Subject: Patrol robot for substations and process plants

Hello,

We build inspection equipment and sell it through dealers to substations, chemical works and large greenhouses. Their staff walk the same round every day to read gauges and look for hot joints. We want a wheeled outdoor patrol robot that drives the round alone, navigates by lidar, and carries a zoom camera and a thermal camera on a turning head. We expect to sell 80 a year.

It patrols at 1 m/s on gravel, concrete and cable covers, climbs and holds on a 15° slope, and takes a 50 mm step. It must turn round in an aisle 1.1 m wide and pass a 750 mm gate. Height is at most 1,000 mm at any camera angle, and mass at most 85 kg, for the dealers' van lifts. It must stop before its front wheels reach an open cable trench. The head should look all round, from 60° down to 80° up, and swing half a turn within 4 s.

The system is 24 V. Plan on 115 W average and 8 hours between charges. Protection is IP55. Bystanders need an emergency stop.

It has to fit two things we already have. Our dock has two sprung contacts, 147 and 173 mm above the floor, giving 29.2 V at 15 A. Our lidar is 103 mm across and 72 mm high, and its foot has one 1/4-20 thread and two dowel holes 88.9 mm apart.

Dealers do the servicing, so one technician with hand tools should be able to change the battery or the camera head. We aim for a works cost of €15,000, with tooling spread over two years' sales.

We have a general machine and fabrication shop with a paint line and an electronics bench. Around us are foundries, moulders, forges, extruders, gear cutters, printers, spring makers and heat treaters.

Regards,
Product manager

---

### What the round asks of the wheels

I size the drives at the full 85 kg, which is 208 N a wheel. With a 145 mm tyre radius, a 15° slope needs 85 × 9.81 × sin 15° × 0.145 / 4 = 7.8 N m a wheel. At a 50 mm step the edge lies 110 mm ahead of the axle, so lifting one wheel's load takes 208 × 0.110 = 23 N m.

A kerb hit at 1 m/s carries 42 J. If tyre and suspension give 20 mm, that is about 2,100 N on average, or 1,060 N on each front wheel, and about twice that at the peak. For bumps I take three times the static load, 625 N a wheel.

### Turning in a 1.1 m aisle

Front wheels steered to 30° on a 426 mm wheelbase would sweep a circle over 2 m across. Four steered wheels would turn tightly enough, but add four actuators. I drive all four wheels, fix their direction and steer by skidding. The tyres then sweep about 950 mm.

Skidding costs torque, so the wheelbase (426) is shorter than the track (548). At a friction of 0.8 and an estimated 66 kg, a turn on the spot takes 0.8 × 162 × 0.213 / 0.274 × 0.145 = 14.6 N m a wheel. With wheelbase equal to track it would be 18.8 N m, above the motor's rating.

Each wheel gets a bought 200 W servo gearmotor: 30:1, 17 N m rated, 35 N m peak. The drive is set to 95 rpm, or 1.44 m/s. Its 0.8 N m brake holds 24 N m at the wheel, and a lever frees it so that a dead robot can be pushed.

### Motors that move with the wheels

A rigid frame would lift a wheel on rough ground. Motors fixed in the body would need two joints and a sealed shaft at every wheel. Instead each gearmotor is screwed to its hub carrier, which hangs on two equal wishbones, 100 mm between pivots. The wheel stays upright through 25 mm of travel each way. The price is a heavy unsprung corner. Width is tight too: the tails of opposite motors are 32 mm apart at ride height and 26 mm at the ends of travel.

The gearbox must not carry the wheel. The axle runs in two 6005 bearings whose centres are 42 mm apart. A skid puts 0.8 × 208 × 0.145 = 24 N m on them, a couple of 575 N.

The damper leans at a ratio of 0.93, so its 5 N/mm spring gives 4.35 N/mm at the wheel. With about 12 kg of sprung mass a corner, the wheel settles 25 mm above full droop, where the spring keeps 2 mm of preload. A 625 N bump puts 670 N on the damper, 27.4 mm out along its 9.95 mm pin. That is 190 MPa, so the pins are ground from 420 stainless bar tempered to 800 MPa.

### A frame that takes a kerb

Cost decides the frame: S235 tube, 30 × 30 × 2, and laser-cut plate, MIG-welded and powder coated. Welded aluminium would be lighter, but the mass limit doesn't require it. Aluminium goes into the arms, carriers, covers and head.

Pairs of 6 mm bulkheads carry the wishbones. A wheel that hits a kerb pushes its wishbones against the inner bulkhead of the pair. The peak of 2,120 N at axle height acts 61 mm below the point where the leg widens. On its 30 × 6 section that is 2,120 × 61 / 180 = 720 MPa, far above the steel's yield. Gussets therefore brace the inner bulkheads to the rails, and a stay ties each pair. With the gusset, 58 mm deep at that point, the bending falls to about 60 MPa; the leg's twist and the welds have still to be worked out. A steel beam behind the nose leads bumper blows into the rails.

### Eight hours low between the axles

Eight hours at 115 W is 920 Wh. A 25.6 V, 40 Ah lithium iron phosphate pack holds 1,024 Wh. It sits between the axles on a belly pan, which comes off downward with it after eight screws. The pan passes under the gearmotors and clears them by 3 mm at full droop. That keeps the floor in one piece but costs ground clearance: 81 mm at ride height, 56 mm on the bump stops.

Most of the electronics live in one sealed, black-anodised box between the rails. The outer shell is only a weather cover, so its seams needn't be tight. Head, lidar, router, nose and stop button plug into the box's walls from outside. Each motor lead crosses to a gland on the far side, which gives the 10 mm cable a long, gentle bend as the wheel moves.

### Lidar and cameras on one short deck

A lidar on top of the head would turn with it, and would stand about 1,005 mm high to clear the tilting pods, over the limit. A solid mast behind the lidar would block its rear view. I put the lidar on the deck and carry the head over it on a C-shaped bracket, whose two legs leave a window between them. The legs still shade two sectors. The head stays near the middle of the wheelbase.

The bracket is sand-cast in A356 round one core. A pattern pays at 80 a year, and the head's lead can rise inside a leg. Foot and head seat are milled.

### Holding a camera still

Geared motors with brakes would hold the head, but their play would show at full zoom. Each axis has a NEMA 17 stepper, a 2:1 belt and a 50:1 worm. At about 40% worm efficiency, 4 N m of output needs 4 / (100 × 0.4) = 0.10 N m from a 0.42 N m motor. Swinging two pods of roughly 2.7 kg at 122 mm up to 60°/s in 0.2 s takes only about 0.6 N m, with their own length counted. The worm's lead angle of 4° should lock it without a brake.

A plunger rocks the worm into mesh: 25 N × 49 / 36 = 34 N. This takes out the play up to 34 / tan 20° × 0.025 = 2.3 N m. Stronger gusts can open it, so their torque on the pods has to be worked out and the plunger's force set to suit.

Pan runs on a preloaded pair of 7005 angular contact bearings. A cable loop would limit the turn, so a 14-way slip ring sits in the hollow spindle. Tilt is one hollow shaft that carries both pods, with the camera leads in its bore.

Pan neck and spindle hold the head high enough for the tilting pods to pass the bracket's cap by 27 mm, more than the 25 mm a finger needs. If they were 20 mm shorter, about 7 mm would be left, which can pinch a finger.

### Shapes that 80 a year can pay for

An injection mould for the shell would be spread over only 160 robots. Shells and nose are formed from ASA sheet and routed, which asks for draft (1.5° on the shell's sides, 1° on the nose) and rounded creases. Sheet-metal covers are laser-cut, and most are folded. Pod tubes come from their own extrusion, which serves both sides when turned end for end. Pod ends, arms and carriers are milled, and shafts turned. Gearmotors, dampers, worm wheels, bearings, tyres, cameras and lidar are bought.

### Stopping

The stop button and both bumper edges go to a safety relay. It has all axes braked and cuts drive power half a second later. Drop sensors look down 127 mm ahead of the front axle. Stopping from 1 m/s in that distance takes 3.9 m/s², or 12 N m a wheel at 85 kg, before any delay.

### Building and servicing

The welded frame gets its corners first, then the open box and harness, rear panel, battery and lid. Deck, nose, front shell, wheels, bracket and head follow. The rear shell slides on last, so two screws bare the box's lid screws. The head is built on the bench and lifts off after six screws and one plug. For a battery change the robot is jacked by about 70 mm. Blocks must then carry its frame, and a prop the battery, before anyone reaches under. Blocks and prop must be on the dealers' tool list before the first delivery.

### Check against the brief

- Patrol at 1 m/s: met, 1.44 m/s available.
- 15° slope: met, 7.8 N m against 17 rated; the brakes hold 24.
- 50 mm step: torque met, 23 N m against 35 peak, and the belly clears it even on the bump stops. Grip at the edge is to be tested.
- 1.1 m aisle: met, about 950 mm swept. At 85 kg the turn takes 18.8 N m, above the rating, so only for seconds.
- 750 mm gate: met, 659 mm over the wheel screws.
- 1,000 mm height: met, 923 mm with the pods at their worst tilt.
- 85 kg: met by estimate at 66 kg. The built robot may come near 75 kg, which the springs allow for.
- Cable trench: not met. The sensors look down inside the wheels' tracks, so a hole no wider than a tyre can be missed, and so can a wide trench alongside. They must look past the nose at the ground ahead of the tyres; their place and angle have to be worked out, and the stop tested with sensor and brake delay.
- Head: met for movement, endless pan and ±90° tilt. The view down to 60° is not met: below about 47° ahead and 43° behind, the robot's own body is in the way. Moving the head forward or back helps one view and harms the other, so the buyer must say which ground the cameras need before it is moved. Half a turn takes 3 s plus ramps; motor torque at 1,000 rpm is to be tested.
- 24 V, 115 W, 8 hours: met with a new pack, 1,024 Wh against 920. Below 90% of its capacity it falls short, so the pack must grow, or the buyer must say when it is to be replaced.
- IP55: to be tested.
- Emergency stop: provided on the rear deck; its timing is to be tested.
- Dock: to be tested for height. The plates are centred at 147 and 173 mm. They are 16 mm tall, so ride height must stay within 8 mm. The springs are set for about 75 kg; at 66 kg the robot rides 9 × 9.81 / (4 × 4.35) = 5 mm higher. That leaves 3 mm, so the springs must be matched to the weighed robot. Current is met: diodes and fuse are rated 20 A against 15.
- Lidar: met for thread and dowel spacing. The buyer has yet to confirm the dowels' diameter, drawn as 4 mm.
- Service by one technician: to be tested.
- €15,000: not costed. Parts, labour and tooling over 160 robots have to be priced. Steel frame, formed shells, sand castings and bought drives serve it.

Weak spots remain. The lidar sees the ground only from about 2.4 m ahead, by estimate, and the bumpers cover only the corners, so routes must be clear of low obstacles. People kneel and fall, so a safety-rated scanner low in the nose must stop the robot before it touches them; its field, power and price have to be worked out. Tilt has no hard stop, only the controller's limit. Past it the camera leads twist and the pods' gap at the cap can shrink to 15 mm, so a stop must be added.

The model that follows doesn't have these changes yet, and all three hold up its release:

1. Choose and place the scanner.
2. Find the drop sensors' place and angle.
3. Add the tilt stop.

design.py (build123d, millimetres) builds the pieces and their assembly, and ends with product, the parts list, where each made piece names the folder of its shop programs. Its other words: bodies: what moves as one, the first standing still; joins: how the copies of a body hold; joints: a tree, each at 0 in the pose drawn; stops: copies that meet at the end of a range; loops: pins that close a linkage; couples: gears, screws, belts and cables; rolls: how it runs on the floor; springs: their two ends; cables: drawn only; order: each copy with the way it comes from, and how far; show: about six seconds of the product at work; along: threaded on before the wire is fixed; yearly: how many are made in a year; spec: the ratings, loads, sizes and flows of such a product; drives: what moves each axis; tools: tool points with their payload; tolerances: datums, sizes and fits that matter, by piece. Part 1 of 5:

FILE: design.py
"""Wheeled inspection patrol robot: skid-steered on four sprung wheels, with a lidar and a two-pod pan-tilt head. The nose points to -y."""
import math
from collections import defaultdict
from contextlib import contextmanager
from functools import cache

from build123d import *


# Fasteners: thread -> size
PITCH = {3: 0.5, 4: 0.7, 5: 0.8, 6: 1, 8: 1.25}
CLEAR = {3: 3.4, 4: 4.5, 5: 5.5, 6: 6.6, 8: 9}
CAP_HEAD = {3: 5.5, 4: 7, 5: 8.5, 6: 10, 6.35: 9.5}
BUTTON_HEAD = {3: 5.7, 4: 7.6, 5: 9.5, 6: 10.5}
SUNK_HEAD = 2.24  # times the thread, ISO 10642
CLINCH = {4: (5.4, 7.9, 2), 5: (6.4, 8.7, 2), 6: (8.7, 11.1, 4)}  # hole, body, height
PANEL_NUTS = {10: (14, 3), 16: (19, 2.5), 18: (24, 4), 22: (25, 3)}  # across flats, height
STANDOFF_D, STANDOFF_L = 4.2, 10
LEAD_IN, PRESS = 0.5, 0.02  # a pressed ring's or dowel's seat is that much smaller
DOWEL, DOWEL_SLIP = (4, 12), 4.1  # pressed into one piece, it slips into the other

# Wheels
TYRE_R, TYRE_W, TRACK, WHEELBASE = 145, 84, 548, 426
TREAD_PITCHES, TREAD_DEPTH, TREAD_GROOVES = 56, 5.5, (-23, -8, 8, 23)
TYRE_STRETCH, BEAD_SQUEEZE = 2.5, 1
RIM_R, RIM_LIP_R, RIM_WALL, RIM_WEB = 104, 114, 3, 8
RIM_IN, RIM_OUT, DISC_FACE = 232, 306, 324  # from the robot's middle
BEAD_IN, BEAD_OUT = 236, 312
SPOKES, SPOKE_W, SPOKE_ROOT = 5, 22, 38
BEAD_SCREWS, BEAD_SCREW_X = 10, 242
DISC_FLAT_R, DISC_T = 93, 8
DISC_HOLES, DISC_HOLE_D, DISC_HOLE_R = 6, 44, 58
HUB_D, HUB_SCREW_R, HUB_CAP_T, HUB_SPIGOT, HUB_FLANGE_T = 54, 20, 2, 24, 8
WHEEL_TURNS = (28, 0, 15, 0)

# Wheel drives
GEARBOX_X, GEARBOX_SQUARE, GEARBOX_PILOT, GEARBOX_PCD, GEARBOX_FLANGE_T = 210, 62, 50, 70, 8  # 60 mm servo gearbox flange
PILOT_BORE = GEARBOX_PILOT + 0.2  # the shaft centres the gearbox in the axle; the pilot only leads it in
GEARBOX_SHAFT, GEARBOX_SHAFT_L, GEARMOTOR_D, GEARMOTOR_L = 14, 30, 60, 194
MOTOR_PLUG_AT, MOTOR_PLUG, MOTOR_PLUG_DIP, MOTOR_LEAD_D = (41, -88), (16, 18), 20, 10
WHEEL_BEARING, BEARING_GAP, BEARING_SPACERS = (25, 47, 12), 30, ((25.2, 30), (42, 46.8))  # 6005; bore and outside of the inner and the outer spacer
WHEEL_BEARING_X, CARRIER_END, CARRIER_BOSS, AXLE_END, AXLE_NECK = 221, 286, 60, 216.5, 32
WHEEL_SEAL = (32, 47, 7)
CIRCLIPS = {8: (7.6, 0.8, 1.5), 10: (9.6, 1, 1.8), 25: (23.9, 1.2, 3), 47: (49.5, 1.75, 4.4)}  # DIN 471 and 472: groove, thickness, width

# Suspension
PIVOT_IN, PIVOT_OUT, PIVOT_RISE, PIVOT_D, SWING = 120, 220, 50, 10, 14.5  # 25 up and down at the wheel
ARM_T, ARM_IN, ARM_OUT, ARM_BAR = 18, 35, 50.6, (66, 86)
CARRIER_T, CARRIER_HALF = 20, 33.8
BUSH_D, BUSH_FLANGE = 12, 18
PIN_D, SPACER_D, PIN_GRIP = 9.95, 16, 0.2
PIN_HEAD, PIN_FLOAT = (14, 2.5), 0.7
DAMPER_TOP, DAMPER_Y, DAMPER_EYE_W = (165, 237), 78, 16
DAMPER_SEATS, SPRING_D, SPRING_WIRE, SPRING_TURNS = (20, 26), 32, 3.5, 10
DAMPER_SCREW_L, BOSS_D, BOSS_L, BOSS_SEAT = 20, 18, 17.5, 3

# Frame
TUBE, TUBE_WALL, TUBE_R = 30, 2, 3
BULKHEAD_Y, BULKHEAD_T, BULKHEAD_HALF, FRAME_BOTTOM, FRAME_TOP = 52, 6, 134, 87, 252
CROSS_HALF, RAIL_X, RAIL_FRONT, RAIL_BACK, POST_YS, TUBE_CAP_T = 180, 124, -300, 339, (-70, 90), 6
GUSSET, GUSSET_T, GUSSET_X = (75, 150), 2, 131
BAR_L, BAR_W, BAR_T, BAR_HOLE_X = 170, 16, 8, 70
STAY_D, STAY_BORE = 14, 10
BEAM_T, BEAM_DEPTH, BEAM_LAP, BEAM_GAP = 4, 22, 25, 1
RAMP_T, RAMP_HALF, RAMP_TOP = 3, 100, 204
# Belly pan and lower wishbones pass under the gearmotors at full droop
PAN_T, PAN_HALF, PAN_END, PAN_WALL_H, PAN_WALL_L = 3, 99, 290, 40, 250
BATTERY, BATTERY_PAD_T, BATTERY_PAD_GAP = (190, 200, 135), 6, 4  # the straps squeeze the foam by a third
BATTERY_LOOP_X, BATTERY_LOOP_YS = 88, (134, 176)  # the slack in the battery's leads, ahead of their tie on the cross tube
STRAP_W, STRAP_T, STRAP_X, STRAP_FOOT = 25, 2, 55, 26
SKIRT_T, SKIRT_HALF, SKIRT_X, SKIRT_LOW, SKIRT_SCREW_Y = 2, 65, 192, 110, 32
DECK_T, DECK_FRONT, DECK_BACK, DECK_FLAT, DECK_TAB = 5, -185, 158, 132, (40, 53)

# Electronics box
BOX_T, BOX_HALF, BOX_END, BOX_H, LID_SKIRT, LID_PLAY = 2, 103, 312, 100, 22, 0.6
FOAM_T, FOAM_GAP = 3, 2  # the seals of lid and head are squeezed by a third
LID_SCREW_YS, LID_SCREW_DROP, LID_LIP = (125, 290), 11, 13
LID_HOOK_D, LID_HOOK_Y, LID_SWING = 7, -294, 3  # the head of an M4 cap screw, ISO 4762
UNIT_FOOT = 4
GLAND_D, MOTOR_GLAND_D, GLAND_Y = 16, 20, 291  # M16 x 1.5 and M20 x 1.5
GLAND_SIZES = {GLAND_D: (19, 22), MOTOR_GLAND_D: (24, 26)}  # across flats, height
MOTOR_GLAND_X, OUTER_GLAND_X, INNER_GLAND_X, TWIN_HOLE_X = 85, 48, 16, 2.4
MOTOR_GLANDS = [(-MOTOR_GLAND_X, -178), (MOTOR_GLAND_X, -GLAND_Y), (-MOTOR_GLAND_X, GLAND_Y), (MOTOR_GLAND_X, 123)]  # each across the robot from its motor
TWIN_GLANDS = {"feed": (-OUTER_GLAND_X, GLAND_Y), "reset": (OUTER_GLAND_X, GLAND_Y), "sonar": (78, GLAND_Y), "drop": (OUTER_GLAND_X, -GLAND_Y)}
PLAIN_GLANDS = [(-INNER_GLAND_X, GLAND_Y), (INNER_GLAND_X, GLAND_Y)]  # battery plus and minus
WALL_Z, WALL_SOCKETS = 308, {"Head": (1, 174), "Lidar": (1, 208), "Router": (-1, 174), "Stop lead": (-1, 208), "Nose": (-1, -146)}  # side and y
PLUG_D, PLUG_L, PLUG_NOSE, SOCKET_PROUD, SOCKET_DEEP = 15, 36, (11, 12), 5, 18
BREATHER_AT, SOUNDER_AT, BLOWER_AT, BLOWER, BLOWER_HOLES = (1, 260), (-1, 250), (1, -185), (56, 44, 15), (46, 0)
DRIVE, DRIVE_AT, DRIVE_HOLES = (150, 90, 34), [(8, -198), (0, 228)], (138, 50)  # size, place, hole pitches
COMPUTER, COMPUTER_AT, COMPUTER_HOLES = (150, 110, 50), [(-23, -75)], (136, 60)
RELAY, RELAY_AT, RELAY_HOLES = (45, 100, 75), [(76, -75)], (32, 0)
IMU, IMU_AT, IMU_HOLES = (36, 44, 22), [(76, 5)], (26, 0)
CONTACTOR, CONTACTOR_AT, CONTACTOR_HOLES = (58, 38, 56), [(-66, 108), (0, 108)], (48, 0)
BUSBAR, BUSBAR_AT, BUSBAR_HOLES, BUSBAR_STUDS = (24, 72, 22), [(82, 68)], (0, 62), (-20, -10, 0, 10, 20)
RESISTOR, RESISTOR_AT, RESISTOR_HOLES = (16, 50, 16), [(52, 104)], (0, 40)
CONVERTER, CONVERTER_AT, CONVERTER_HOLES = (100, 56, 24), [(-35, -278)], (88, 0)
ROUTER, ROUTER_AT, ROUTER_HOLES = (120, 80, 28), [(0, 205)], (100, 0)
BOARD_T, BOARD_R = 1.6, 2
CONTROL_BOARD, CONTROL_BOARD_AT, CONTROL_BOARD_HOLES = (130, 80), (-25, 35), (120, 70)

# Body
SHELL_T, SHELL_R, DECK_Z, DECK_HALF, SHOULDER_Z, SHOULDER_HALF = 3, 6, 432, 146, 401, 194
SIDE_DRAFT = 1.5
SEAM_Y, TAIL_Y, TAIL_Z, TAIL_TOP_Y = -195, 380, 373, 338
TAIL_FACET = [(DECK_HALF, 266, DECK_Z), (SHOULDER_HALF, 279, SHOULDER_Z), (SHOULDER_HALF, 362, 390)]
SHELL_EDGE = [(SEAM_Y, 295), (240, 299, 200), (305, 276, 30), (344, 275), (375, 336, 60), (TAIL_Y, TAIL_Z - 6)]  # y, z of the side's lower edge
SHELL_SCREW_YS, SHELL_SCREW_DOWN, DIMPLE = (-116, 127), 38, (22, 13, 3)  # mouth, floor and depth
SPLIT_AT, SPLIT_RAKE, SPLIT_TIP_Y, SPLIT_GAP, SPLIT_DEPTH = (-53, 432), 32.5, 148, 0.8, 50  # the raked seam of the two shells: y and z where it leaves the deck
SEAM_STRIP, SEAM_STRIP_DOWN = (130, 24, 2), 147
NOSE_T, SEAM_GAP, ARCH_DEPTH = 3, 0.5, 24
NOSE_DRAFT = 1
NOSE_CREASE = [(DECK_HALF, SEAM_Y, DECK_Z), (146, -236, 428), (147, -282, 413), (148, -320, 388), (148, -343, 361), (147, -367, 326), (144, -387, 288), (140, -400, 255)]
NOSE_SIDE = [(SEAM_Y, SHOULDER_Z), (-234, 392), (-272, 373), (-302, 350), (-322, 330), (-342, 305), (-360, 279), (-372, 255)]
NOSE_ARCH = [(SEAM_Y + 20, 295), (-299, 292, 50), (-336, 252, 120), (-357, 177), (-357, 160), (SEAM_Y + 20, 160)]
CHIN_Y, CHIN_Z, CHIN_LEAN, CHIN_LOW, CHIN_HALF, CHIN_SIDE_Y = -400, 224, 35, 171, 166, -350
GROOVE_Z, GROOVE_H, GROOVE_DEPTH, GROOVE_WALL = 242, 26, 8, 3.15
NOSE_SCREW, SKID_SCREW, NOSE_LUG = (78, 191), (85, 142), (90, -173)  # x and z; the lug's x and y
LUG_W = 30
LAMP = [(93, 328), (142, 328), (144, 360), (93, 342)]
LAMP_R = 2.2  # the router rounds the corners
LAMP_BACK, LAMP_BOARD, LAMP_BOARD_AT, LAMP_HOLES = -331, (54, 42), (118, 335), [(-20, -16), (20, -16)]
LAMP_SOCKET = (0, 8)
LAMP_COVER, LAMP_COVER_T, LAMP_COVER_BACK, SEALANT = (89, 312, 149, 365), 1.6, -317, 0.15
SOUND_HOLE_D, SOUND_HOLE_Z = 4, 243.5
MICROPHONE, SPLICE, SPLICE_T, SPLICE_AT = (8, 14), (44, 12, 14), 1.5, (-50, 240)
RANGER_D, DROP_AT, DROP_DEEP, SONAR_AT, SONAR_DEEP = 18, (172, -340), 38, (130, 229), 45  # drop sensors behind the nose, ultrasonic sensors in the rear panel
BUMPER_X, BUMPER_PROUD, BUMPER_AHEAD, BUMPER_SCREWS = (143, 189), 20, 17, (-9, 9)
SKID_T, SKID_HALF, SKID_LOW = 3, 162, 104
REAR_T, REAR_HALF = 2, (150, 190)
REAR_SECTION = [(272, FRAME_BOTTOM + REAR_T), (312, FRAME_BOTTOM + REAR_T), (345, 124), (345, 290), (368, 365)]  # y, z of the inner face
ISOLATOR_AT, RESET_AT, SOCKET_AT = (0, 215), (OUTER_GLAND_X, 215), (-95, 170)  # x, z
FUSES = {"Main": ((-56, 215), 22, 44, 60), "Logic": ((-100, 215), 16, 30, 10), "Charge": ((92, 215), 16, 30, 20)}  # place, thread, depth, amperes
DIODES, DIODES_Z, DIODES_HOLES = (90, 36, 18), 266, (76, 0)
CHARGE_BLOCK, CHARGE_Z, CHARGE_PLATE, CHARGE_PITCH, CHARGE_STUDS = (140, 56, 25), 160, (100, 16, 6), 26, 70  # the plates stand 6 beyond the main switch
CHARGE_POST, RING_TERMINAL_T, RING_TERMINAL_L = (10, 25), 1, 19
ANTENNA_AT, ANTENNA_H, STOP_Y = (122, 287), 215, 285
BRIDGE_T, BRIDGE_W, BRIDGE_HALF, BRIDGE_FOOT, BRIDGE_SCREW_X = 2, 56, 22, (48, 70), 60

# Lidar and bracket; the bracket's y from the pan axis, z from the deck
PAN_Y, LIDAR_Y, LIDAR_D, LIDAR_H, PEDESTAL_T = 8, -6, 103, 72, 10
LIDAR_BAND, LIDAR_DOWELS, LIDAR_CABLE_Y, LIDAR_SCREW_L = (15, 54), 88.9, 26, 22.2  # foot: one 1/4-20 thread and two dowels
BRACKET_HALF, BRACKET_FRONT, BRACKET_BACK, BRACKET_SEAM, BRACKET_H, BRACKET_CORNER = 85, -90, 74, 150, 166, 28
BRACKET_FOOT, BRACKET_EDGE_R = (46, 120), 6
BRACKET_DRAFT = 1
BRACKET_UNDER = [(BRACKET_FRONT, 139, 9), (-20, 135, 150), (53, 121, 42), (68, 17, 16), (BRACKET_FOOT[0], 3, 9)]
WINDOW_HALF, WINDOW_LOW, WINDOW_TOP, WINDOW_R, FOOT_T = 57, 25, 98, 12, 12
FOOT_SCREWS = [(x, y) for x in (-38, 38) for y in (84, 106)]
FOOT_DOWELS, BASE_DOWELS = [(-48, 68), (48, 68)], [(-38, 0), (38, 0)]
DECK_BUSH_D, DECK_BUSH_BORE = 20, 17  # the leads pass with their plugs on
CAP_T, CAP_SKIRT, CAP_CHAMFER, CAP_SCREW_YS, CAP_SCREW_Z = 6, 5, 5, (-46, 16, 40), 155.5
CHANNEL_D, CHANNEL_MOUTH, CHANNEL_AT, CHANNEL_LEAN, COUPLING = 16, (23, 10), (69, 92), 12, (PLUG_D, 72)
CORE_R, POCKET_HALF, POCKET = 3, 70, [(-72, BRACKET_H), (-72, 145, 4), (-20, 142, 150), (61, 128, 8), (61, BRACKET_H)]
COUPLING_CLIP = (20, 14, 3, 1.5)  # length, width and thickness of its foot, wall
DRAIN_AT, DRAIN_D = (-40, -40), 9
SPOT_FACE = (12, 1.5)

# Pan; y from the pan axis
BASE_Z = DECK_Z + BRACKET_H
BASE_SQUARE, BASE_R, BASE_T, BASE_SCREWS = 98, 15, 16, 80
NECK_D, NECK_Z, NECK_SPIGOT, NECK_SCREW_R = 90, 615, 60, 37
PAN_BEARING, PAN_BEARING_Z, PAN_SEAL, PAN_SPACER = (25, 47, 12), 624, (30, 47, 5), (25.2, 32)  # 7005
PAN_NUT, PAN_NUT_SLOT, PAN_NUT_PITCH, SPINDLE_THREAD = (38, 7), (5, 2), 1.5, (696, 707)  # DIN 981 KM5
SPINDLE_FLANGE, SPINDLE_FLANGE_T, SPINDLE_SCREW_R, SPINDLE_BORE, SPINDLE_TIP_D, SPINDLE_TOP = 50, 5, 20, 15.6, 22, 715
SLIP_RING_D, SLIP_RING_L, SLIP_COLLAR, SLIP_ROTOR_D, SLIP_ROTOR_FLAT = 15.5, 25, (20, 2), 6, 2
HEAD_HALF, HEAD_Z, HEAD_FLOOR_T, HEAD_TOP, HEAD_BACK, HOOD_T, CHEEK_T = 54, 659, 12, 816, 93, 2, 8
HEAD_CHIN, HEAD_BROW = (-99, 14), -89  # where the chin starts and its size; the front's top edge
CHEEK_SCREW_YS, CHEEK_DOWEL_YS, HOOD_SCREW_Y, BACK_SCREW_ZS, CHIN_SCREW_X = (-82, -58, 58, 80), (-30, 30), 70, (686, 792), 46
TIE, SEAL_SPACER_D = 12, 5
HEAD_BOARD, HEAD_BOARD_Z, HEAD_BOARD_HOLES = (84, 110), 744, (74, 100)

# Worm drive of pan and tilt; z from the face that it stands on, the worm toward +y
MODULE, WHEEL_TEETH, WORM_PITCH_D, BACKLASH, WORM_CENTRES, WORM_Z = 1, 50, 14, 0.01, 32, 15  # sprung into mesh, with a film of grease between the flanks
WHEEL_D, WHEEL_FACE, WHEEL_HUB_D, WHEEL_HUB_L, WHEEL_L, SHAFT_D = 52.6, 8, 36, 9, 18, 25
WORM_L, WORM_NECK, WORM_BEARING, WORM_FLANGE, WORM_SPAN, UPRIGHT_T, UPRIGHT_HALF = 22, 11, (8, 19, 6), (22, 1.5), 25, 6, 13  # F698
WORM_BASE_Y, WORM_SCREWS, MOTOR_PLATE_T = 17, [(-12, 12.5), (12, 12.5)], 4
WORM_PIVOT, WORM_LUG, WORM_SHIM = (-36, -WORM_PITCH_D / 2), (12, 3.5), 0.5
GUIDE_D, GUIDE_L, GUIDE_HOLE, GUIDE_PLAY, WORM_PIVOT_D = 5, 5, 5.6, 0.07, 4.04  # running fits, greased: under the screws' heads, and on the dowel
PLUNGER_AT, PLUNGER_L, PLUNGER_OUT, PLUNGER_BLOCK, PLUNGER_BLOCK_X, PLUNGER_SCREWS = (42, 12), 20, 1.2, (12, 28, 18), -31, 18
BELT_TAKE_UP, STEPPER_SLOT = 1.5, 3.6
STEPPER, STEPPER_L, STEPPER_HOLES, STEPPER_PILOT, STEPPER_SHAFT, STEPPER_SHAFT_L = 42.3, 40, 31, 22, 5, 24  # NEMA 17
BELT_PITCH, PULLEY_TEETH, BELT_CENTRES, STEPPER_RISE, PULLEY_X = 2, (20, 40), 39.5, 7, 28
KEY, KEY_DEPTH, KEYWAY_W, KEYWAY_TOP = (6, 14), 3.5, 6.05, 2.8  # DIN 6885, D10 in the hub
RING_D, RING_T, READER_Y, READER_HOLES, PILLAR_L = 40, 8, -33, 16, 20

# Tilt and pods; a pod's section is measured from its lower inner corner
TILT_Y, TILT_Z = 16, 768
TILT_BEARING, TILT_BEARING_X, TILT_SEAL, TILT_BOSS_D, TILT_BOSS_X = (25, 37, 7), 49, (25, 37, 5), 50, 64  # 6805
TILT_SHAFT_HALF, TILT_BORE, TILT_CABLE_X, CABLE_SLOT, POD_KEY_X = 92, 14, -12, (36, 10), 74
TILT_STEP_X, TILT_END_D, SHAFT_SEAL_X, SET_SEAT = 84, 21, 88.5, (4.3, 1.5)
POD_X, POD_Z, POD_W, POD_H, POD_CREASE, POD_TOP_W = 78, 708, 88, 145, 90, 59
POD_L, POD_FRONT_L, POD_BACK_L, POD_WALL, POD_HUB_WALL, POD_END_T = 184, 31, 38, 3, 6, 6
POD_GASKET_T, POD_GAP = 1.5, 1.2  # squeezed by a fifth
CORD, CORD_GAP, CORD_GROOVE = 1.5, 1.15, 2.1  # O-rings, squeezed by 23%
PORT_PLAY = 0.3
POD_CHAMFER, POD_FACE_T = 4, 2
POD_PORTS = [(8, 8), (POD_W - 8, 8), (POD_TOP_W - 5, POD_H - 8), (8, POD_H - 8)]
POD_HUB_D, POD_HUB_NECK, POD_HUB_SPIGOT, POD_HUB_SCREW_R, POD_HUB_L = 62, 38, 36, 24.5, 13
LENS_AT, LENS_D, WINDOW_D, SPOT_AT, SPOT_D, COLLAR = (45, 49), 62, 56, (37, 114), 28, 2
SENSOR_AT, SENSOR_D = (74, 88), 6
SLED, SLED_FRONT, SLED_SCREWS, CAMERA_SCREWS = (30, 16, 140), 88, (-40, 40), (76, 20)

# Worked out
SIDES = (1, -1)
AXLE_YS = (-WHEELBASE / 2, WHEELBASE / 2)
CORNERS = [(side, y) for y in AXLE_YS for side in SIDES]
CORNER_NAMES = ["front left", "front right", "rear left", "rear right"]
ARM_L = PIVOT_OUT - PIVOT_IN
LOWER_Z = TYRE_R - PIVOT_RISE
BAR_YS = (WHEELBASE / 2 - BULKHEAD_Y - BULKHEAD_T - BAR_W / 2, WHEELBASE / 2 + BULKHEAD_Y + BULKHEAD_T + BAR_W / 2)
DECK_UNDER = DECK_Z - SHELL_T - DECK_T
TAB_DROP = DIMPLE[2] + 0.3  # a formed dimple's floor may come out that much thicker
POST_L = DECK_UNDER - TUBE_CAP_T - FRAME_TOP - TUBE
SHOULDER_SLOPE = math.degrees(math.atan2(DECK_Z - SHOULDER_Z, SHOULDER_HALF - DECK_HALF))
BOX_FLOOR, LID_Z = FRAME_TOP + BOX_T, FRAME_TOP + BOX_H + FOAM_GAP
BATTERY_Z = FRAME_BOTTOM + BATTERY_PAD_GAP
STRAP_SCREW_Y = BATTERY[1] / 2 + STRAP_FOOT - 9
REAR_Y = REAR_SECTION[2][0]
FLOOR_Z, CHEEK_X, CHEEK_BACK, CHEEK_TOP = HEAD_Z + HEAD_FLOOR_T, HEAD_HALF - CHEEK_T, HEAD_BACK - FOAM_GAP, HEAD_TOP - HOOD_T - FOAM_GAP
STEPPER_Y = math.sqrt(BELT_CENTRES**2 - STEPPER_RISE**2)
WHEEL_Z = WORM_Z - WHEEL_FACE / 2 - WHEEL_HUB_L
KEY_Z = WHEEL_Z + WHEEL_L / 2
RING_Z = WHEEL_Z + WHEEL_L
WORM_BASE_T = GUIDE_L - GUIDE_PLAY
SLIP_RING_Z = SPINDLE_TOP + SLIP_COLLAR[1] - SLIP_RING_L
UP, DOWN = (Align.CENTER, Align.CENTER, Align.MIN), (Align.CENTER, Align.CENTER, Align.MAX)
CUT, KEEP = Mode.SUBTRACT, Mode.INTERSECT


def sin(angle):
    return math.sin(math.radians(angle))


def cos(angle):
    return math.cos(math.radians(angle))


def tan(angle):
    return math.tan(math.radians(angle))


def ring_of(radius, count, start=0):
    return [(radius * cos(start + 360 * k / count), radius * sin(start + 360 * k / count)) for k in range(count)]


def grid(dx, dy, at=(0, 0)):
    """The corners of a rectangle, or the ends of a line if one pitch is 0."""
    return [(at[0] + x, at[1] + y) for x in sorted({-dx / 2, dx / 2}) for y in sorted({-dy / 2, dy / 2})]


def both_sides(half):
    """An outline that is symmetric in its first coordinate."""
    return [*half, *[(-p[0], *p[1:]) for p in half[::-1]]]


def rounded(x0, y0, x1, y1, radius):
    return [(x0, y0, radius), (x1, y0, radius), (x1, y1, radius), (x0, y1, radius)]


def shifted(points, by, closed=False):
    """A line moved to its left."""
    ways = [(Vector(b[:2]) - Vector(a[:2])).normalized() for a, b in zip(points, [*points[1:], points[0]])]
    lefts = [Vector(-w.Y, w.X) for w in ways]
    pairs = zip([lefts[-1], *lefts], lefts) if closed else zip([lefts[0], *lefts[:-1]], [*lefts[:-1], lefts[-2]])
    return [tuple(Vector(p[:2]) + (a + b) * (by / (1 + a.dot(b))))[:2] for p, (a, b) in zip(points, pairs)]


def bent(points, thick, radius=None):
    """The section of a bent sheet whose right face runs along the points."""
    radius, left = radius or thick, shifted(points, thick)
    turns = [(b[0] - a[0]) * (c[1] - b[1]) > (b[1] - a[1]) * (c[0] - b[0]) for a, b, c in zip(points, points[1:], points[2:])]
    right_face = [points[0], *[(*p, radius + thick * turn) for p, turn in zip(points[1:], turns)], points[-1]]
    left_face = [left[0], *[(*p, radius + thick * (not turn)) for p, turn in zip(left[1:], turns)], left[-1]]
    return right_face + left_face[::-1]


def outline(points, plane=Plane.XY):
    """A sketch through corners; a third number rounds that corner."""
    with BuildSketch(plane) as sketch:
        Polygon(*[p[:2] for p in points], align=None)
        for p in points:
            if len(p) > 2 and p[2]:
                fillet(sketch.vertices().sort_by_distance((p[0], p[1], 0))[0], p[2])
    return sketch.sketch


def prism(points, start, end, plane=Plane.XY, mode=Mode.ADD):
    extrude(outline(points, plane.offset(start)), amount=end - start, dir=plane.z_dir, mode=mode)


def turned(points, mode=Mode.ADD):
    """Revolves (radius, z) about z."""
    revolve(outline(points, Plane.XZ), axis=Axis.Z, mode=mode)


def rod(d, start, end, at=(0, 0), plane=Plane.XY, mode=Mode.ADD):
    with Locations(plane.location * Pos(*at, start)):
        Cylinder(d / 2, end - start, align=UP, mode=mode)


def block(x0, x1, y0, y1, z0, z1, mode=Mode.ADD):
    with Locations(((x0 + x1) / 2, (y0 + y1) / 2, (z0 + z1) / 2)):
        Box(abs(x1 - x0), abs(y1 - y0), abs(z1 - z0), mode=mode)


def facing(at, way):
    """A place whose z points that way."""
    return Plane(at, z_dir=way).location


def on(spots, z=0, way=(0, 0, 1)):
    return [facing((*p, z), way) for p in spots]


def holes(places, d, depth):
    with Locations(*places):
        Cylinder(d / 2, depth, align=DOWN, mode=CUT)


def tapped(places, thread, depth):
    """Blind threads, with the core hole below them."""
    holes(places, thread, depth)
    holes(places, thread - PITCH[thread], depth + 2.5 * PITCH[thread])


def countersunk(places, thread, depth):
    holes(places, CLEAR[thread], depth)
    with Locations(*places):
        Cone(CLEAR[thread] / 2, SUNK_HEAD * thread / 2, (SUNK_HEAD * thread - CLEAR[thread]) / 2, align=DOWN, mode=CUT)


def lead_ins(places, d, size=LEAD_IN):
    with Locations(*places):
        Cone(d / 2, d / 2 + size, size, align=DOWN, mode=CUT)


def clip_groove(d, z, way=1):
    """The corners of a circlip's groove whose loaded flank is at z, in rising order."""
    groove, thick, _ = CIRCLIPS[d]
    low, high = sorted((z, z + way * (thick + 0.1)))
    return [(d / 2, low), (groove / 2, low), (groove / 2, high), (d / 2, high)]


def keyway(place, key=KEY, depth=KEY_DEPTH):
    """In a shaft along the place's x; the place lies on the shaft's crown."""
    with BuildSketch(Plane(place)) as slot:
        SlotOverall(key[1], key[0])
    extrude(slot.sketch, amount=-depth, mode=CUT)


def crown(z, d=SHAFT_D):
    """On the +x side of a shaft along z."""
    return Plane((d / 2, 0, z), x_dir=(0, 0, 1), z_dir=(1, 0, 0)).location


def damper_length(swing):
    return math.hypot(PIVOT_IN + ARM_L * cos(swing) - DAMPER_TOP[0], LOWER_Z + ARM_L * sin(swing) - DAMPER_TOP[1])


def chin(x, z, depth=0):
    """A place on the slope under the nose, or that far inside it."""
    at = Vector(x, CHIN_Y + (CHIN_Z - z) * tan(CHIN_LEAN), z)
    out = Vector(0, -cos(CHIN_LEAN), -sin(CHIN_LEAN))
    return Plane(at - out * depth, x_dir=(1, 0, 0), z_dir=out).location


def shoulder(side, y, depth=0):
    """A screw's place on the shell's shoulder, or that far inside it."""
    out = Vector(side * sin(SHOULDER_SLOPE), 0, cos(SHOULDER_SLOPE))
    at = Vector(side * (DECK_HALF + SHELL_SCREW_DOWN * cos(SHOULDER_SLOPE)), y, DECK_Z - SHELL_SCREW_DOWN * sin(SHOULDER_SLOPE))
    return facing(at - out * depth, out)


def side_x(z):
    return SHOULDER_HALF + (SHOULDER_Z - z) * tan(SIDE_DRAFT)


def flank_x(y, z):
    return side_x(z) - 0.2 + (y - SEAM_Y) * tan(NOSE_DRAFT)


def bumper_place(side):
    """The middle of a corner facet of the nose: x along it, z out of it."""
    a, b = Vector(side * NOSE_CREASE[-1][0], CHIN_Y, GROOVE_Z), Vector(side * flank_x(*NOSE_SIDE[-1]), NOSE_SIDE[-1][0], GROOVE_Z)
    along = (b - a).normalized()
    out = Vector(side * along.Y, -side * along.X, 0)
    return Plane((a + b) / 2, x_dir=along, z_dir=out).location


# ---------------------------------------------------------------- Frame: MIG-welded, then powder coated


def square_tube(length):
    half = TUBE / 2
    prism(rounded(-half, -half, half, half, TUBE_R), 0, length)
    prism(rounded(TUBE_WALL - half, TUBE_WALL - half, half - TUBE_WALL, half - TUBE_WALL, TUBE_R - TUBE_WALL), 0, length, mode=CUT)


@cache
def make_bulkhead():
    """Carries the wishbones' inner pivots and the dampers; its feet, beside the belly pan, take a jack. y is the height above the floor."""
    low = LOWER_Z - 13
    with BuildPart() as bulkhead:
        prism(both_sides([(PAN_HALF + 3, FRAME_BOTTOM, 3), (PAN_HALF + 8, low, 3), (BULKHEAD_HALF, low, 12), (BULKHEAD_HALF, 206, 10), (CROSS_HALF, FRAME_TOP - TUBE, 6), (CROSS_HALF, FRAME_TOP, 3)]), 0, BULKHEAD_T)
        prism(rounded(-104, 103, 104, 230, 15), 0, BULKHEAD_T, mode=CUT)
        holes(on(grid(2 * PIVOT_IN, 2 * PIVOT_RISE, (0, TYRE_R)), BULKHEAD_T), BUSH_D, BULKHEAD_T)
        holes(on(grid(2 * DAMPER_TOP[0], 0, (0, DAMPER_TOP[1])), BULKHEAD_T), BOSS_D + 0.2, BULKHEAD_T)
    return bulkhead.part


@cache
def make_damper_boss():
    """The shoulder of the damper's screw sits in it, so that the thread takes no bending."""
    with BuildPart() as boss:
        rod(BOSS_D, 0, BOSS_L)
        holes(on([(0, 0)], BOSS_L), 8, BOSS_L)
        holes(on([(0, 0)], BOSS_L), PIVOT_D, BOSS_SEAT)
    return boss.part


@cache
def make_gusset():
    """Braces a bulkhead's leg to the rail against a kerb."""
    (length, height), toe = GUSSET, 10
    with BuildPart() as gusset:
        prism([(3, 0), (length, 0), (length, -toe), (toe, -height), (0, -height), (0, -3)], -GUSSET_T / 2, GUSSET_T / 2)
    return gusset.part


def make_bulkhead_stay():
    """Faced to length; it sets the gap for the wishbones while the frame is welded, and keeps it."""
    return make_sleeve(STAY_BORE, STAY_D, -BULKHEAD_Y, BULKHEAD_Y)


GROOVE_BACK = CHIN_Y + GROOVE_DEPTH + GROOVE_WALL
DROP_SENSORS = [(s * DROP_AT[0], DROP_AT[1]) for s in SIDES]


@cache
def make_bumper_beam():
    """Lies just behind the nose's groove and both bumper edges, and leads a blow into the rails; its ears carry the drop sensors."""
    front, back, inner, outer = GROOVE_BACK + BEAM_GAP, RAIL_FRONT + BEAM_LAP, RAIL_X - TUBE / 2 + TUBE_R, RAIL_X + TUBE / 2 - TUBE_R
    a, b = ((bumper_place(1) * Pos(x, 0, -NOSE_T - BEAM_GAP)).position for x in (0, 24))
    knee, ear = a.X + (b.X - a.X) * (front - a.Y) / (b.Y - a.Y), DROP_AT[1] + 15
    with BuildPart() as beam:
        prism(both_sides([(knee, front), (b.X, b.Y, 3), (b.X, ear, 14), (outer, ear, 15), (outer, back, 3), (inner, back, 3), (inner, front + BEAM_DEPTH, 15)]), FRAME_TOP - BEAM_T, FRAME_TOP)
        holes(on(DROP_SENSORS, FRAME_TOP), RANGER_D + 0.5, BEAM_T)
    return beam.part


@cache
def make_cross_tube():
    with BuildPart() as tube:
        square_tube(2 * CROSS_HALF)
        holes([facing((0, -TUBE / 2, CROSS_HALF + s * DAMPER_TOP[0]), (0, -1, 0)) for s in SIDES], CLEAR[8], TUBE_WALL)
    return tube.part


@cache
def make_rail():
    with BuildPart() as rail:
        square_tube(RAIL_BACK - RAIL_FRONT)
        holes([facing((0, TUBE / 2, s * SKIRT_SCREW_Y - RAIL_FRONT), (0, 1, 0)) for s in SIDES], 7, TUBE_WALL)  # M5 rivet nuts
    return rail.part


@cache
def make_post():
    with BuildPart() as post:
        square_tube(POST_L)
        holes([facing((TUBE / 2, 0, 12), (1, 0, 0))], 4, TUBE_WALL)  # vents the welds
    return post.part


@cache
def make_tube_cap():
    with BuildPart() as cap:
        prism(rounded(-TUBE / 2, -TUBE / 2, TUBE / 2, TUBE / 2, TUBE_R), 0, TUBE_CAP_T)
        holes(on([(0, 0)], TUBE_CAP_T), 5, TUBE_CAP_T)
    return cap.part


@cache
def make_floor_bar():
    with BuildPart() as bar:
        Box(BAR_L, BAR_W, BAR_T, align=UP)
        holes(on(grid(2 * BAR_HOLE_X, 0), BAR_T), 5, BAR_T)
    return bar.part


@cache
def make_nose_ramp():
    """Backs the skid plate and the nose's slope."""
    top, under = chin(0, RAMP_TOP, NOSE_T).position, FRAME_BOTTOM + BAR_T
    knee = (top.Y + (top.Z - under) * tan(CHIN_LEAN), under)
    with BuildPart() as ramp:
        prism(bent([(top.Y, top.Z), knee, (-BAR_YS[1] - BAR_W / 2 + 4, under)], RAMP_T), -RAMP_HALF, RAMP_HALF, Plane.YZ)
        prism(rounded(-60, -38, 60, 38, 10), -5, 1, Plane(chin(0, 165, NOSE_T)), CUT)
        holes([chin(s * x, z, NOSE_T) for x, z in (NOSE_SCREW, SKID_SCREW) for s in SIDES], CLINCH[5][0], RAMP_T)
    return ramp.part


# ---------------------------------------------------------------- Sheet metal on the frame


@cache
def make_belly_pan():
    """Comes off downward with the battery on it."""
    half = PAN_WALL_L / 2
    with BuildPart() as pan:
        prism(rounded(-PAN_HALF, -PAN_END, PAN_HALF, PAN_END, 8), 0, PAN_T)
        for side in SIDES:
            block(side * (PAN_HALF - 2 * PAN_T - 3), side * PAN_HALF, -half - 4, half + 4, 0, PAN_T, CUT)
        prism(bent([(-PAN_HALF, PAN_WALL_H), (-PAN_HALF, 0), (PAN_HALF, 0), (PAN_HALF, PAN_WALL_H)], PAN_T), -half, half, Plane.XZ)
        holes(on([p for y in BAR_YS for p in grid(2 * BAR_HOLE_X, 2 * y)] + grid(2 * STRAP_X, 2 * STRAP_SCREW_Y), PAN_T), CLEAR[5], PAN_T)
    return pan.part


@cache
def make_battery_pad():
    with BuildPart() as pad:
        for inset, mode in ((4, Mode.ADD), (16, CUT)):
            prism(rounded(inset - BATTERY[0] / 2, inset - BATTERY[1] / 2, BATTERY[0] / 2 - inset, BATTERY[1] / 2 - inset, 10), 0, BATTERY_PAD_T, mode=mode)
    return pad.part


@cache
def make_battery_strap():
    leg, top = BATTERY[1] / 2 + 0.5, BATTERY_PAD_GAP + BATTERY[2]
    toe = BATTERY[1] / 2 + STRAP_FOOT
    with BuildPart() as strap:
        prism(bent([(-toe, 0), (-leg, 0), (-leg, top), (leg, top), (leg, 0), (toe, 0)], STRAP_T), -STRAP_W / 2, STRAP_W / 2, Plane.YZ)
        holes(on(grid(0, 2 * STRAP_SCREW_Y), STRAP_T), CLINCH[5][0], STRAP_T)
    return strap.part


@cache
def make_side_skirt():
    """Hangs under a rail, on the heads of two rivet nuts; its foot takes a kick to the belly pan's wall."""
    top = FRAME_TOP - 1
    with BuildPart() as skirt:
        prism(bent([(PAN_HALF + 1.5, SKIRT_LOW), (SKIRT_X, SKIRT_LOW), (SKIRT_X, top - 13), (SKIRT_X - 16, top), (RAIL_X - 12, top)], SKIRT_T), -SKIRT_HALF, SKIRT_HALF, Plane.XZ)
        prism(both_sides([(SKIRT_HALF - 20, SKIRT_LOW), (SKIRT_HALF - 20, SKIRT_LOW + 8), (SKIRT_HALF, top - 30), (SKIRT_HALF, top + 1)]), 0, SKIRT_X + 1, Plane.YZ, KEEP)
        holes(on(grid(0, 2 * SKIRT_SCREW_Y, (RAIL_X, 0)), top), CLEAR[5], SKIRT_T)
        holes(on(grid(0, 2 * SKIRT_SCREW_Y, (RAIL_X, 0)), SKIRT_LOW + SKIRT_T), 14, SKIRT_T)  # way for screw and driver
    return skirt.part


@cache
def make_skid_plate():
    """Lies on the ramp at z = 0; y runs up the slope from its lower edge."""
    length, ear = (CHIN_LOW - SKID_LOW) / cos(CHIN_LEAN) - 3, 15
    with BuildPart() as plate:
        prism(bent([(SKID_HALF, -60), (SKID_HALF, SKID_T), (-SKID_HALF, SKID_T), (-SKID_HALF, -60)], SKID_T), -length, 0, Plane.XZ)
        prism([(0, SKID_T), (0, SKID_T - ear, 3), (length - 22, -42, 5), (length, -ear, 3), (length, SKID_T)], -SKID_HALF, SKID_HALF, Plane.YZ, KEEP)
        holes(on(grid(2 * SKID_SCREW[0], 0, (0, (SKID_SCREW[1] - SKID_LOW) / cos(CHIN_LEAN))), SKID_T), CLEAR[5], SKID_T)
    return plate.part


def rear(x, z, out=REAR_T):
    """A place on the rear panel's outer face."""
    return Plane((x, REAR_Y + out, z), x_dir=(-1, 0, 0), z_dir=(0, 1, 0)).location


CHARGE_SCREWS = [rear(s * (CHARGE_BLOCK[0] / 2 - 9), CHARGE_Z) for s in SIDES]
PLATE_BACK = CHARGE_BLOCK[2] - CHARGE_PLATE[2] + 1
CHARGE_POLES = [rear(0, CHARGE_Z + s * CHARGE_PITCH / 2) for s in SIDES]
DIODE_SCREWS = [rear(*p) for p in grid(*DIODES_HOLES, (0, DIODES_Z))]
SONARS = [rear(s * SONAR_AT[0], SONAR_AT[1]) for s in SIDES]


@cache
def make_rear_panel():
    (narrow, wide), knee = REAR_HALF, REAR_SECTION[3][1]
    with BuildPart() as panel:
        prism(bent(REAR_SECTION[::-1], REAR_T), -wide, wide, Plane.YZ)
        prism(both_sides([(PAN_HALF, 0), (PAN_HALF, 140, 10), (narrow, 200, 20), (narrow, knee - 36, 5), (wide, knee - 20, 5), (wide, DECK_Z)]), -TAIL_Y, 0, Plane.XZ, KEEP)
        holes(on(grid(2 * BAR_HOLE_X, 0, (0, BAR_YS[1])), REAR_SECTION[0][1]), CLEAR[5], REAR_T)
        holes([rear(s * RAIL_X, FRAME_TOP + TUBE / 2) for s in SIDES] + CHARGE_SCREWS, CLEAR[5], REAR_T)
        holes([rear(*ISOLATOR_AT)], 22.3, REAR_T)
        holes([rear(*RESET_AT), rear(*SOCKET_AT)], 16.2, REAR_T)
        for at, d, *_ in FUSES.values():
            holes([rear(*at)], d + 0.3, REAR_T)
        holes(SONARS, RANGER_D + 0.5, REAR_T)
        holes(DIODE_SCREWS, CLEAR[4], REAR_T)
        prism(rounded(-46, -22, 46, 22, 6), -REAR_T, 0, Plane(rear(0, CHARGE_Z)), CUT)  # clears the live screws
    return panel.part


@cache
def make_charge_insulator():
    (length, width, thick), (plate_l, plate_w, _) = CHARGE_BLOCK, CHARGE_PLATE
    with BuildPart() as insulator:
        prism(rounded(-length / 2, -width / 2, length / 2, width / 2, 6), 0, thick)
        for y in (-CHARGE_PITCH / 2, CHARGE_PITCH / 2):
            prism(rounded(-plate_l / 2 - 0.3, y - plate_w / 2 - 0.3, plate_l / 2 + 0.3, y + plate_w / 2 + 0.3, 4.3), PLATE_BACK, thick, mode=CUT)
        holes(on(grid(CHARGE_STUDS, CHARGE_PITCH), thick), CLEAR[4], thick)
        holes(on(grid(0, CHARGE_PITCH), thick), CHARGE_POST[0] + 0.5, thick)
        tapped(on(grid(length - 18, 0), 0, (0, 0, -1)), 5, 12)
    return insulator.part


@cache
def make_charging_plate():
    length, width, thick = CHARGE_PLATE
    with BuildPart() as plate:
        prism(rounded(-length / 2, -width / 2, length / 2, width / 2, 4), 0, thick)
        holes(on([(0, 0), *grid(CHARGE_STUDS, 0)], thick), 4, thick)
    return plate.part


def tray(half, end, height, thick):
    """A floor on z = 0 with four walls folded up; the corners are relieved."""
    relief = 2 * thick + 1
    block(relief - half, half - relief, relief - end, end - relief, 0, thick)
    for plane, a, b in ((Plane.XZ, half, end), (Plane.YZ, end, half)):
        prism(bent([(-a, height), (-a, 0), (a, 0), (a, height)], thick), relief - b, b - relief, plane)
        for s in SIDES:
            prism(rounded(s * (a - thick), relief + 1, s * a, height, 0), thick + 0.3 - b, b - thick - 0.3, plane)


BOX_UNITS = [p for places, pitches in ((DRIVE_AT, DRIVE_HOLES), (COMPUTER_AT, COMPUTER_HOLES), (RELAY_AT, RELAY_HOLES), (IMU_AT, IMU_HOLES), (CONTACTOR_AT, CONTACTOR_HOLES), (BUSBAR_AT, BUSBAR_HOLES), (RESISTOR_AT, RESISTOR_HOLES), (CONVERTER_AT, CONVERTER_HOLES)) for at in places for p in grid(*pitches, at)]
BRIDGE_SCREWS = grid(2 * BRIDGE_SCREW_X, 0, (0, STOP_Y))
LID_UNITS = grid(*ROUTER_HOLES, ROUTER_AT[0]) + BRIDGE_SCREWS


def lid_screws(x, z, ys=LID_SCREW_YS):
    return [facing((s * x, y, z), (s, 0, 0)) for s in SIDES for y in ys]


def box_wall(side, y, out=0):
    """A place on the outside of the box's wall, or that far out from it."""
    return Plane((side * (BOX_HALF + out), y, WALL_Z), x_dir=(0, 1, 0), z_dir=(side, 0, 0)).location


WALL_PORTS = [box_wall(*at) for at in (*WALL_SOCKETS.values(), BREATHER_AT, SOUNDER_AT)]
BLOWER_SCREWS = [box_wall(*BLOWER_AT) * Pos(*p) for p in grid(*BLOWER_HOLES)]


@cache
def make_electronics_box():
    """Black, so that it radiates: 49 W warm its walls by 12 K, and the air that the blower stirs by 5 K more."""
    with BuildPart() as box:
        tray(BOX_HALF, BOX_END, BOX_H, BOX_T)
        holes(on([*TWIN_GLANDS.values(), *PLAIN_GLANDS], BOX_T), GLAND_D + 0.2, BOX_T)
        holes(on(MOTOR_GLANDS, BOX_T), MOTOR_GLAND_D + 0.2, BOX_T)
        holes(on(BOX_UNITS, BOX_T), CLINCH[4][0], BOX_T)
        holes([Pos(0, 0, -FRAME_TOP) * at for at in WALL_PORTS], 16.2, BOX_T)
        holes([Pos(0, 0, -FRAME_TOP) * at for at in BLOWER_SCREWS], CLEAR[4], BOX_T)
        holes(on(grid(2 * BAR_HOLE_X, 2 * BAR_YS[0]), BOX_T), CLEAR[5], BOX_T)
        holes(on(grid(*CONTROL_BOARD_HOLES, CONTROL_BOARD_AT), BOX_T), STANDOFF_D, BOX_T)
        holes(lid_screws(BOX_HALF, BOX_H - LID_SCREW_DROP, [LID_HOOK_Y, *LID_SCREW_YS]), CLINCH[4][0], BOX_T)
    return box.part


@cache
def make_box_lid():
    """Drawn upside down, its walls up. Its front hooks under the heads of two screws that stay in the box, and its own four screws lie behind the front shell.
    No lead passes it, and its front edge is folded away from the box: with its tail lifted by 35, it slides out backward under the deck plate."""
    half, end, level = BOX_HALF + LID_PLAY + BOX_T, BOX_END + LID_PLAY + BOX_T, BOX_T + FOAM_GAP + LID_SCREW_DROP
    relief, hook, slot_top, slot_end = 2 * BOX_T + 1, level + LID_HOOK_D / 2, level - LID_HOOK_D / 2 - 1, LID_HOOK_Y + LID_HOOK_D / 2 + 2
    with BuildPart() as lid:
        tray(half, end, LID_SKIRT + BOX_T, BOX_T)
        block(BOX_T - half, half - BOX_T, -end, relief - end, 0, LID_SKIRT + BOX_T, CUT)
        prism(bent([(-end + BOX_T, BOX_T - LID_LIP), (-end + BOX_T, 0), (relief - end, 0)], BOX_T), relief - half, half - relief, Plane.YZ)
        prism([(-end, hook + 3), (LID_HOOK_Y - 3, hook), (slot_end, hook, 2), (slot_end, slot_top, 2), (LID_HOOK_Y - 3, slot_top), (-end, slot_top - 1)], -half, half, Plane.YZ, CUT)
        holes(on(LID_UNITS, BOX_T), CLEAR[4], BOX_T)
        holes(lid_screws(half, level), CLEAR[4], BOX_T)
    return lid.part


@cache
def make_lid_gasket():
    with BuildPart() as gasket:
        prism(rounded(-BOX_HALF, -BOX_END, BOX_HALF, BOX_END, 1), 0, FOAM_T)
        prism(rounded(10 - BOX_HALF, 10 - BOX_END, BOX_HALF - 10, BOX_END - 10, 4), 0, FOAM_T, mode=CUT)
    return gasket.part


@cache
def make_stop_bridge():
    """Stands on the lid, half a millimetre under the shell, and takes a blow on the stop button."""
    top, (heel, toe) = DECK_Z - SHELL_T - 0.5 - BRIDGE_T - LID_Z - BOX_T, BRIDGE_FOOT
    with BuildPart() as bridge:
        prism(bent(both_sides([(-toe, 0), (-heel, 0), (-BRIDGE_HALF, top)]), BRIDGE_T), -BRIDGE_W / 2, BRIDGE_W / 2, Plane.XZ)
        prism(rounded(-13, -13, 13, BRIDGE_W, 12), top, top + BRIDGE_T, mode=CUT)  # the button leaves backward with the shell
        holes(on(grid(2 * BRIDGE_SCREW_X, 0), BRIDGE_T), CLINCH[4][0], BRIDGE_T)
    return bridge.part


POSTS = [(s * RAIL_X, y) for s in SIDES for y in POST_YS]
NOSE_LUGS = grid(2 * NOSE_LUG[0], 0, (0, NOSE_LUG[1]))
DECK_BUSHES = [(0, LIDAR_Y + LIDAR_CABLE_Y), (CHANNEL_AT[0], PAN_Y + CHANNEL_AT[1])]
DECK_DOWELS = [(x, PAN_Y + y) for x, y in FOOT_DOWELS]

@cache
def make_deck_plate():
    """Carries lidar, bracket and shell."""
    top = DECK_Z - SHELL_T
    edge = DECK_HALF - SHELL_T * tan(SHOULDER_SLOPE / 2) - TAB_DROP / sin(SHOULDER_SLOPE)
    tip = (edge + DECK_TAB[1] * cos(SHOULDER_SLOPE), top - DECK_TAB[1] * sin(SHOULDER_SLOPE))
    with BuildPart() as deck:
        prism(rounded(-DECK_FLAT, DECK_FRONT, DECK_FLAT, DECK_BACK, 4), DECK_UNDER, top)
        for y in SHELL_SCREW_YS:
            prism(bent([tip, (edge, top), (-edge, top), (-tip[0], tip[1])], DECK_T, 7), -y - DECK_TAB[0] / 2, -y + DECK_TAB[0] / 2, Plane.XZ)
        prism(rounded(-100, -146, 100, -72, 15), DECK_UNDER, top, mode=CUT)
        for s in SIDES:
            prism(rounded(s * 62, -45, s * 100, 35, 12), DECK_UNDER, top, mode=CUT)
        countersunk(on(POSTS, top), 5, DECK_T)
        countersunk(on(NOSE_LUGS, top), 4, DECK_T)
        holes(on([(x, PAN_Y + y) for x, y in FOOT_SCREWS], top), CLINCH[6][0], DECK_T)
        holes(on(DECK_BUSHES, top), DECK_BUSH_D, DECK_T)
        holes(on([(0, LIDAR_Y)], top), CLEAR[6], DECK_T)
        holes(on(grid(LIDAR_DOWELS, 0, (0, LIDAR_Y)) + DECK_DOWELS, top), DOWEL[0] - PRESS, DECK_T)
        holes([shoulder(s, y, TAB_DROP + SHELL_T) for s in SIDES for y in SHELL_SCREW_YS], CLINCH[5][0], DECK_T)
    return deck.part


# ---------------------------------------------------------------- Suspension and wheels


@cache
def make_wishbone():
    """The inner pivot is the y axis, the outer one lies at +x."""
    r, (near, far) = ARM_T / 2, ARM_BAR
    with BuildPart() as arm:
        with BuildSketch(Plane.XZ):
            with Locations((ARM_L / 2, 0)):
                SlotCenterToCenter(ARM_L, ARM_T)
        extrude(amount=ARM_OUT, both=True)
        prism(rounded(-4 * r, -ARM_IN, near, ARM_IN, 12), -r, r, mode=CUT)
        prism([(far, -ARM_IN, 3.5), (ARM_L + 2 * r, -ARM_IN), (ARM_L + 2 * r, ARM_IN), (far, ARM_IN, 3.5)], -r, r, mode=CUT)
        holes([facing((x, ARM_OUT, 0), (0, 1, 0)) for x in (0, ARM_L)], PIVOT_D, 2 * ARM_OUT)
        lead_ins([facing((x, s * ARM_OUT, 0), (0, s, 0)) for x in (0, ARM_L) for s in SIDES], PIVOT_D)
    return arm.part


GEARBOX_SCREWS = ring_of(GEARBOX_PCD / 2, 4, 45)
BEARING_STACK = 2 * WHEEL_BEARING[2] + BEARING_GAP


@cache
def make_hub_carrier():
    """The gearbox face is z = 0, the wheel lies toward +z; the pivots run along x."""
    seat, end, bore = WHEEL_BEARING_X - GEARBOX_X, CARRIER_END - GEARBOX_X, WHEEL_BEARING[1] / 2
    tall = PIVOT_RISE + CARRIER_T / 2
    with BuildPart() as carrier:
        Box(2 * CARRIER_HALF, 2 * tall, CARRIER_T, align=UP)
        rod(CARRIER_BOSS, CARRIER_T, end)
        turned([(0, 0), (PILOT_BORE / 2, 0), (PILOT_BORE / 2, 4), (bore - 3, 4), (bore - 3, seat), (bore, seat), *clip_groove(WHEEL_BEARING[1], seat + BEARING_STACK), (bore, end), (0, end)], CUT)
        lead_ins(on([(0, 0)], end), 2 * bore, 1)
        lead_ins(on([(0, 0)], 0, (0, 0, -1)), PILOT_BORE)
        tapped(on(GEARBOX_SCREWS, 0, (0, 0, -1)), 5, 10)
        holes([facing((CARRIER_HALF, s * PIVOT_RISE, CARRIER_T / 2), (1, 0, 0)) for s in SIDES], BUSH_D, 2 * CARRIER_HALF)
    return carrier.part


def make_inner_spacer():
    """The spacers set the wheel's bearings apart, so that they and not the gearbox take its tilting moment."""
    return make_sleeve(*BEARING_SPACERS[0], 0, BEARING_GAP)


def make_outer_spacer():
    return make_sleeve(*BEARING_SPACERS[1], 0, BEARING_GAP)


FLANGE_X = RIM_OUT - RIM_WEB
AXLE_BORE_L, AXLE_KEYWAY_L, AXLE_KEYWAY_TOP = 28, 24, 2.3


@cache
def make_axle():
    """z is measured from the robot's middle."""
    r, neck, flange, tip = WHEEL_BEARING[0] / 2, AXLE_NECK / 2, FLANGE_X - HUB_FLANGE_T, RIM_OUT + 5
    step, spigot = WHEEL_BEARING_X + BEARING_STACK, HUB_SPIGOT / 2 - 0.02
    with BuildPart() as axle:
        turned([(0, AXLE_END), (r - LEAD_IN, AXLE_END), (r, AXLE_END + LEAD_IN), *clip_groove(2 * r, WHEEL_BEARING_X, -1), (r, step), (neck - 0.6, step), (neck, step + 1.5), (neck, flange, 0.8),
                (HUB_D / 2, flange), (HUB_D / 2, FLANGE_X), (spigot, FLANGE_X), (spigot, tip - 1), (spigot - 1, tip), (0, tip)])
        mouth = on([(0, 0)], AXLE_END, (0, 0, -1))
        holes(mouth, GEARBOX_SHAFT + 0.03, AXLE_BORE_L)  # F8
        lead_ins(mouth, GEARBOX_SHAFT)
        block(0, GEARBOX_SHAFT / 2 + AXLE_KEYWAY_TOP, -2.5, 2.5, AXLE_END, AXLE_END + AXLE_KEYWAY_L, CUT)  # DIN 6885, 5 wide
        holes(on(ring_of(HUB_SCREW_R, DISC_HOLES), FLANGE_X), 6, HUB_FLANGE_T)
    return axle.part


def spoke_window():
    """The opening between two spokes, about +x."""
    half = 180 / SPOKES
    apex = SPOKE_W / 2 / sin(half)
    with BuildSketch() as window:
        Polygon((apex, 0), (apex + RIM_R * cos(half), -RIM_R * sin(half)), (apex + RIM_R * cos(half), RIM_R * sin(half)), align=None)
        Circle(RIM_R - RIM_WALL - 8, mode=KEEP)
        Circle(SPOKE_ROOT, mode=CUT)
        fillet(window.vertices(), 8.5)
    return window.sketch


def bead_screws(z):
    """Round the inside of the rim; they keep the tyre from creeping."""
    return [facing((x, y, z), (-x, -y, 0)) for x, y in ring_of(RIM_R - RIM_WALL, BEAD_SCREWS, 180 / BEAD_SCREWS)]


@cache
def make_wheel_rim():
    inner = RIM_R - RIM_WALL
    with BuildPart() as rim:
        turned([(HUB_SPIGOT / 2, FLANGE_X), (inner, FLANGE_X, 4), (inner, RIM_IN + 3), (inner + 3, RIM_IN), (RIM_LIP_R - 1, RIM_IN), (RIM_LIP_R, RIM_IN + 1), (RIM_LIP_R, BEAD_IN), (RIM_R, BEAD_IN), (RIM_R, RIM_OUT - 3), (RIM_R - 1.5, RIM_OUT), (HUB_SPIGOT / 2, RIM_OUT)])
        lead_ins(on([(0, 0)], FLANGE_X, (0, 0, -1)), HUB_SPIGOT, 1)
        for k in range(SPOKES):
            extrude(Pos(0, 0, FLANGE_X) * Rot(0, 0, 360 * k / SPOKES) * spoke_window(), amount=RIM_WEB, dir=(0, 0, 1), mode=CUT)
        holes(on(ring_of(HUB_SCREW_R, DISC_HOLES), RIM_OUT), CLEAR[6], RIM_WEB)
        holes([at * Pos(0, 0, 1) for at in bead_screws(BEAD_SCREW_X)], CLEAR[3], RIM_WALL + 2)
    return rim.part


@cache
def make_wheel_disc():
    """Holds the tyre on the rim."""
    back, lip = DISC_FACE - DISC_T, BEAD_OUT + 4
    with BuildPart() as disc:
        turned([(0, RIM_OUT + 6), (HUB_SPIGOT / 2, RIM_OUT + 6), (HUB_SPIGOT / 2, RIM_OUT), (HUB_D / 2 + 2, RIM_OUT), (HUB_D / 2 + 2, back), (DISC_FLAT_R + 3, back), (DISC_FLAT_R + 3, BEAD_OUT),
                (RIM_LIP_R, BEAD_OUT), (RIM_LIP_R, lip - 1), (RIM_LIP_R - 1, lip), (RIM_LIP_R - 5, lip), (DISC_FLAT_R, DISC_FACE), (0, DISC_FACE)])
        lead_ins(on([(0, 0)], RIM_OUT, (0, 0, -1)), HUB_SPIGOT)
        holes(on(ring_of(DISC_HOLE_R, DISC_HOLES), DISC_FACE), DISC_HOLE_D, DISC_T + 1)
        holes(on(ring_of(HUB_SCREW_R, DISC_HOLES), DISC_FACE), CLEAR[6], DISC_FACE - RIM_OUT)
        holes(on([(0, 0)], DISC_FACE), 6, DISC_FACE - RIM_OUT)
    return disc.part


@cache
def make_hub_cap():
    with BuildPart() as cap:
        rod(HUB_D, 0, HUB_CAP_T)
        holes(on([(0, 0), *ring_of(HUB_SCREW_R, DISC_HOLES)], HUB_CAP_T), CLEAR[6], HUB_CAP_T)
    return cap.part


REAR_CLIP, DAMPER_CLIP = -2 * ARM_OUT - PIN_GRIP, DAMPER_Y + DAMPER_EYE_W / 2 + PIN_GRIP - ARM_OUT
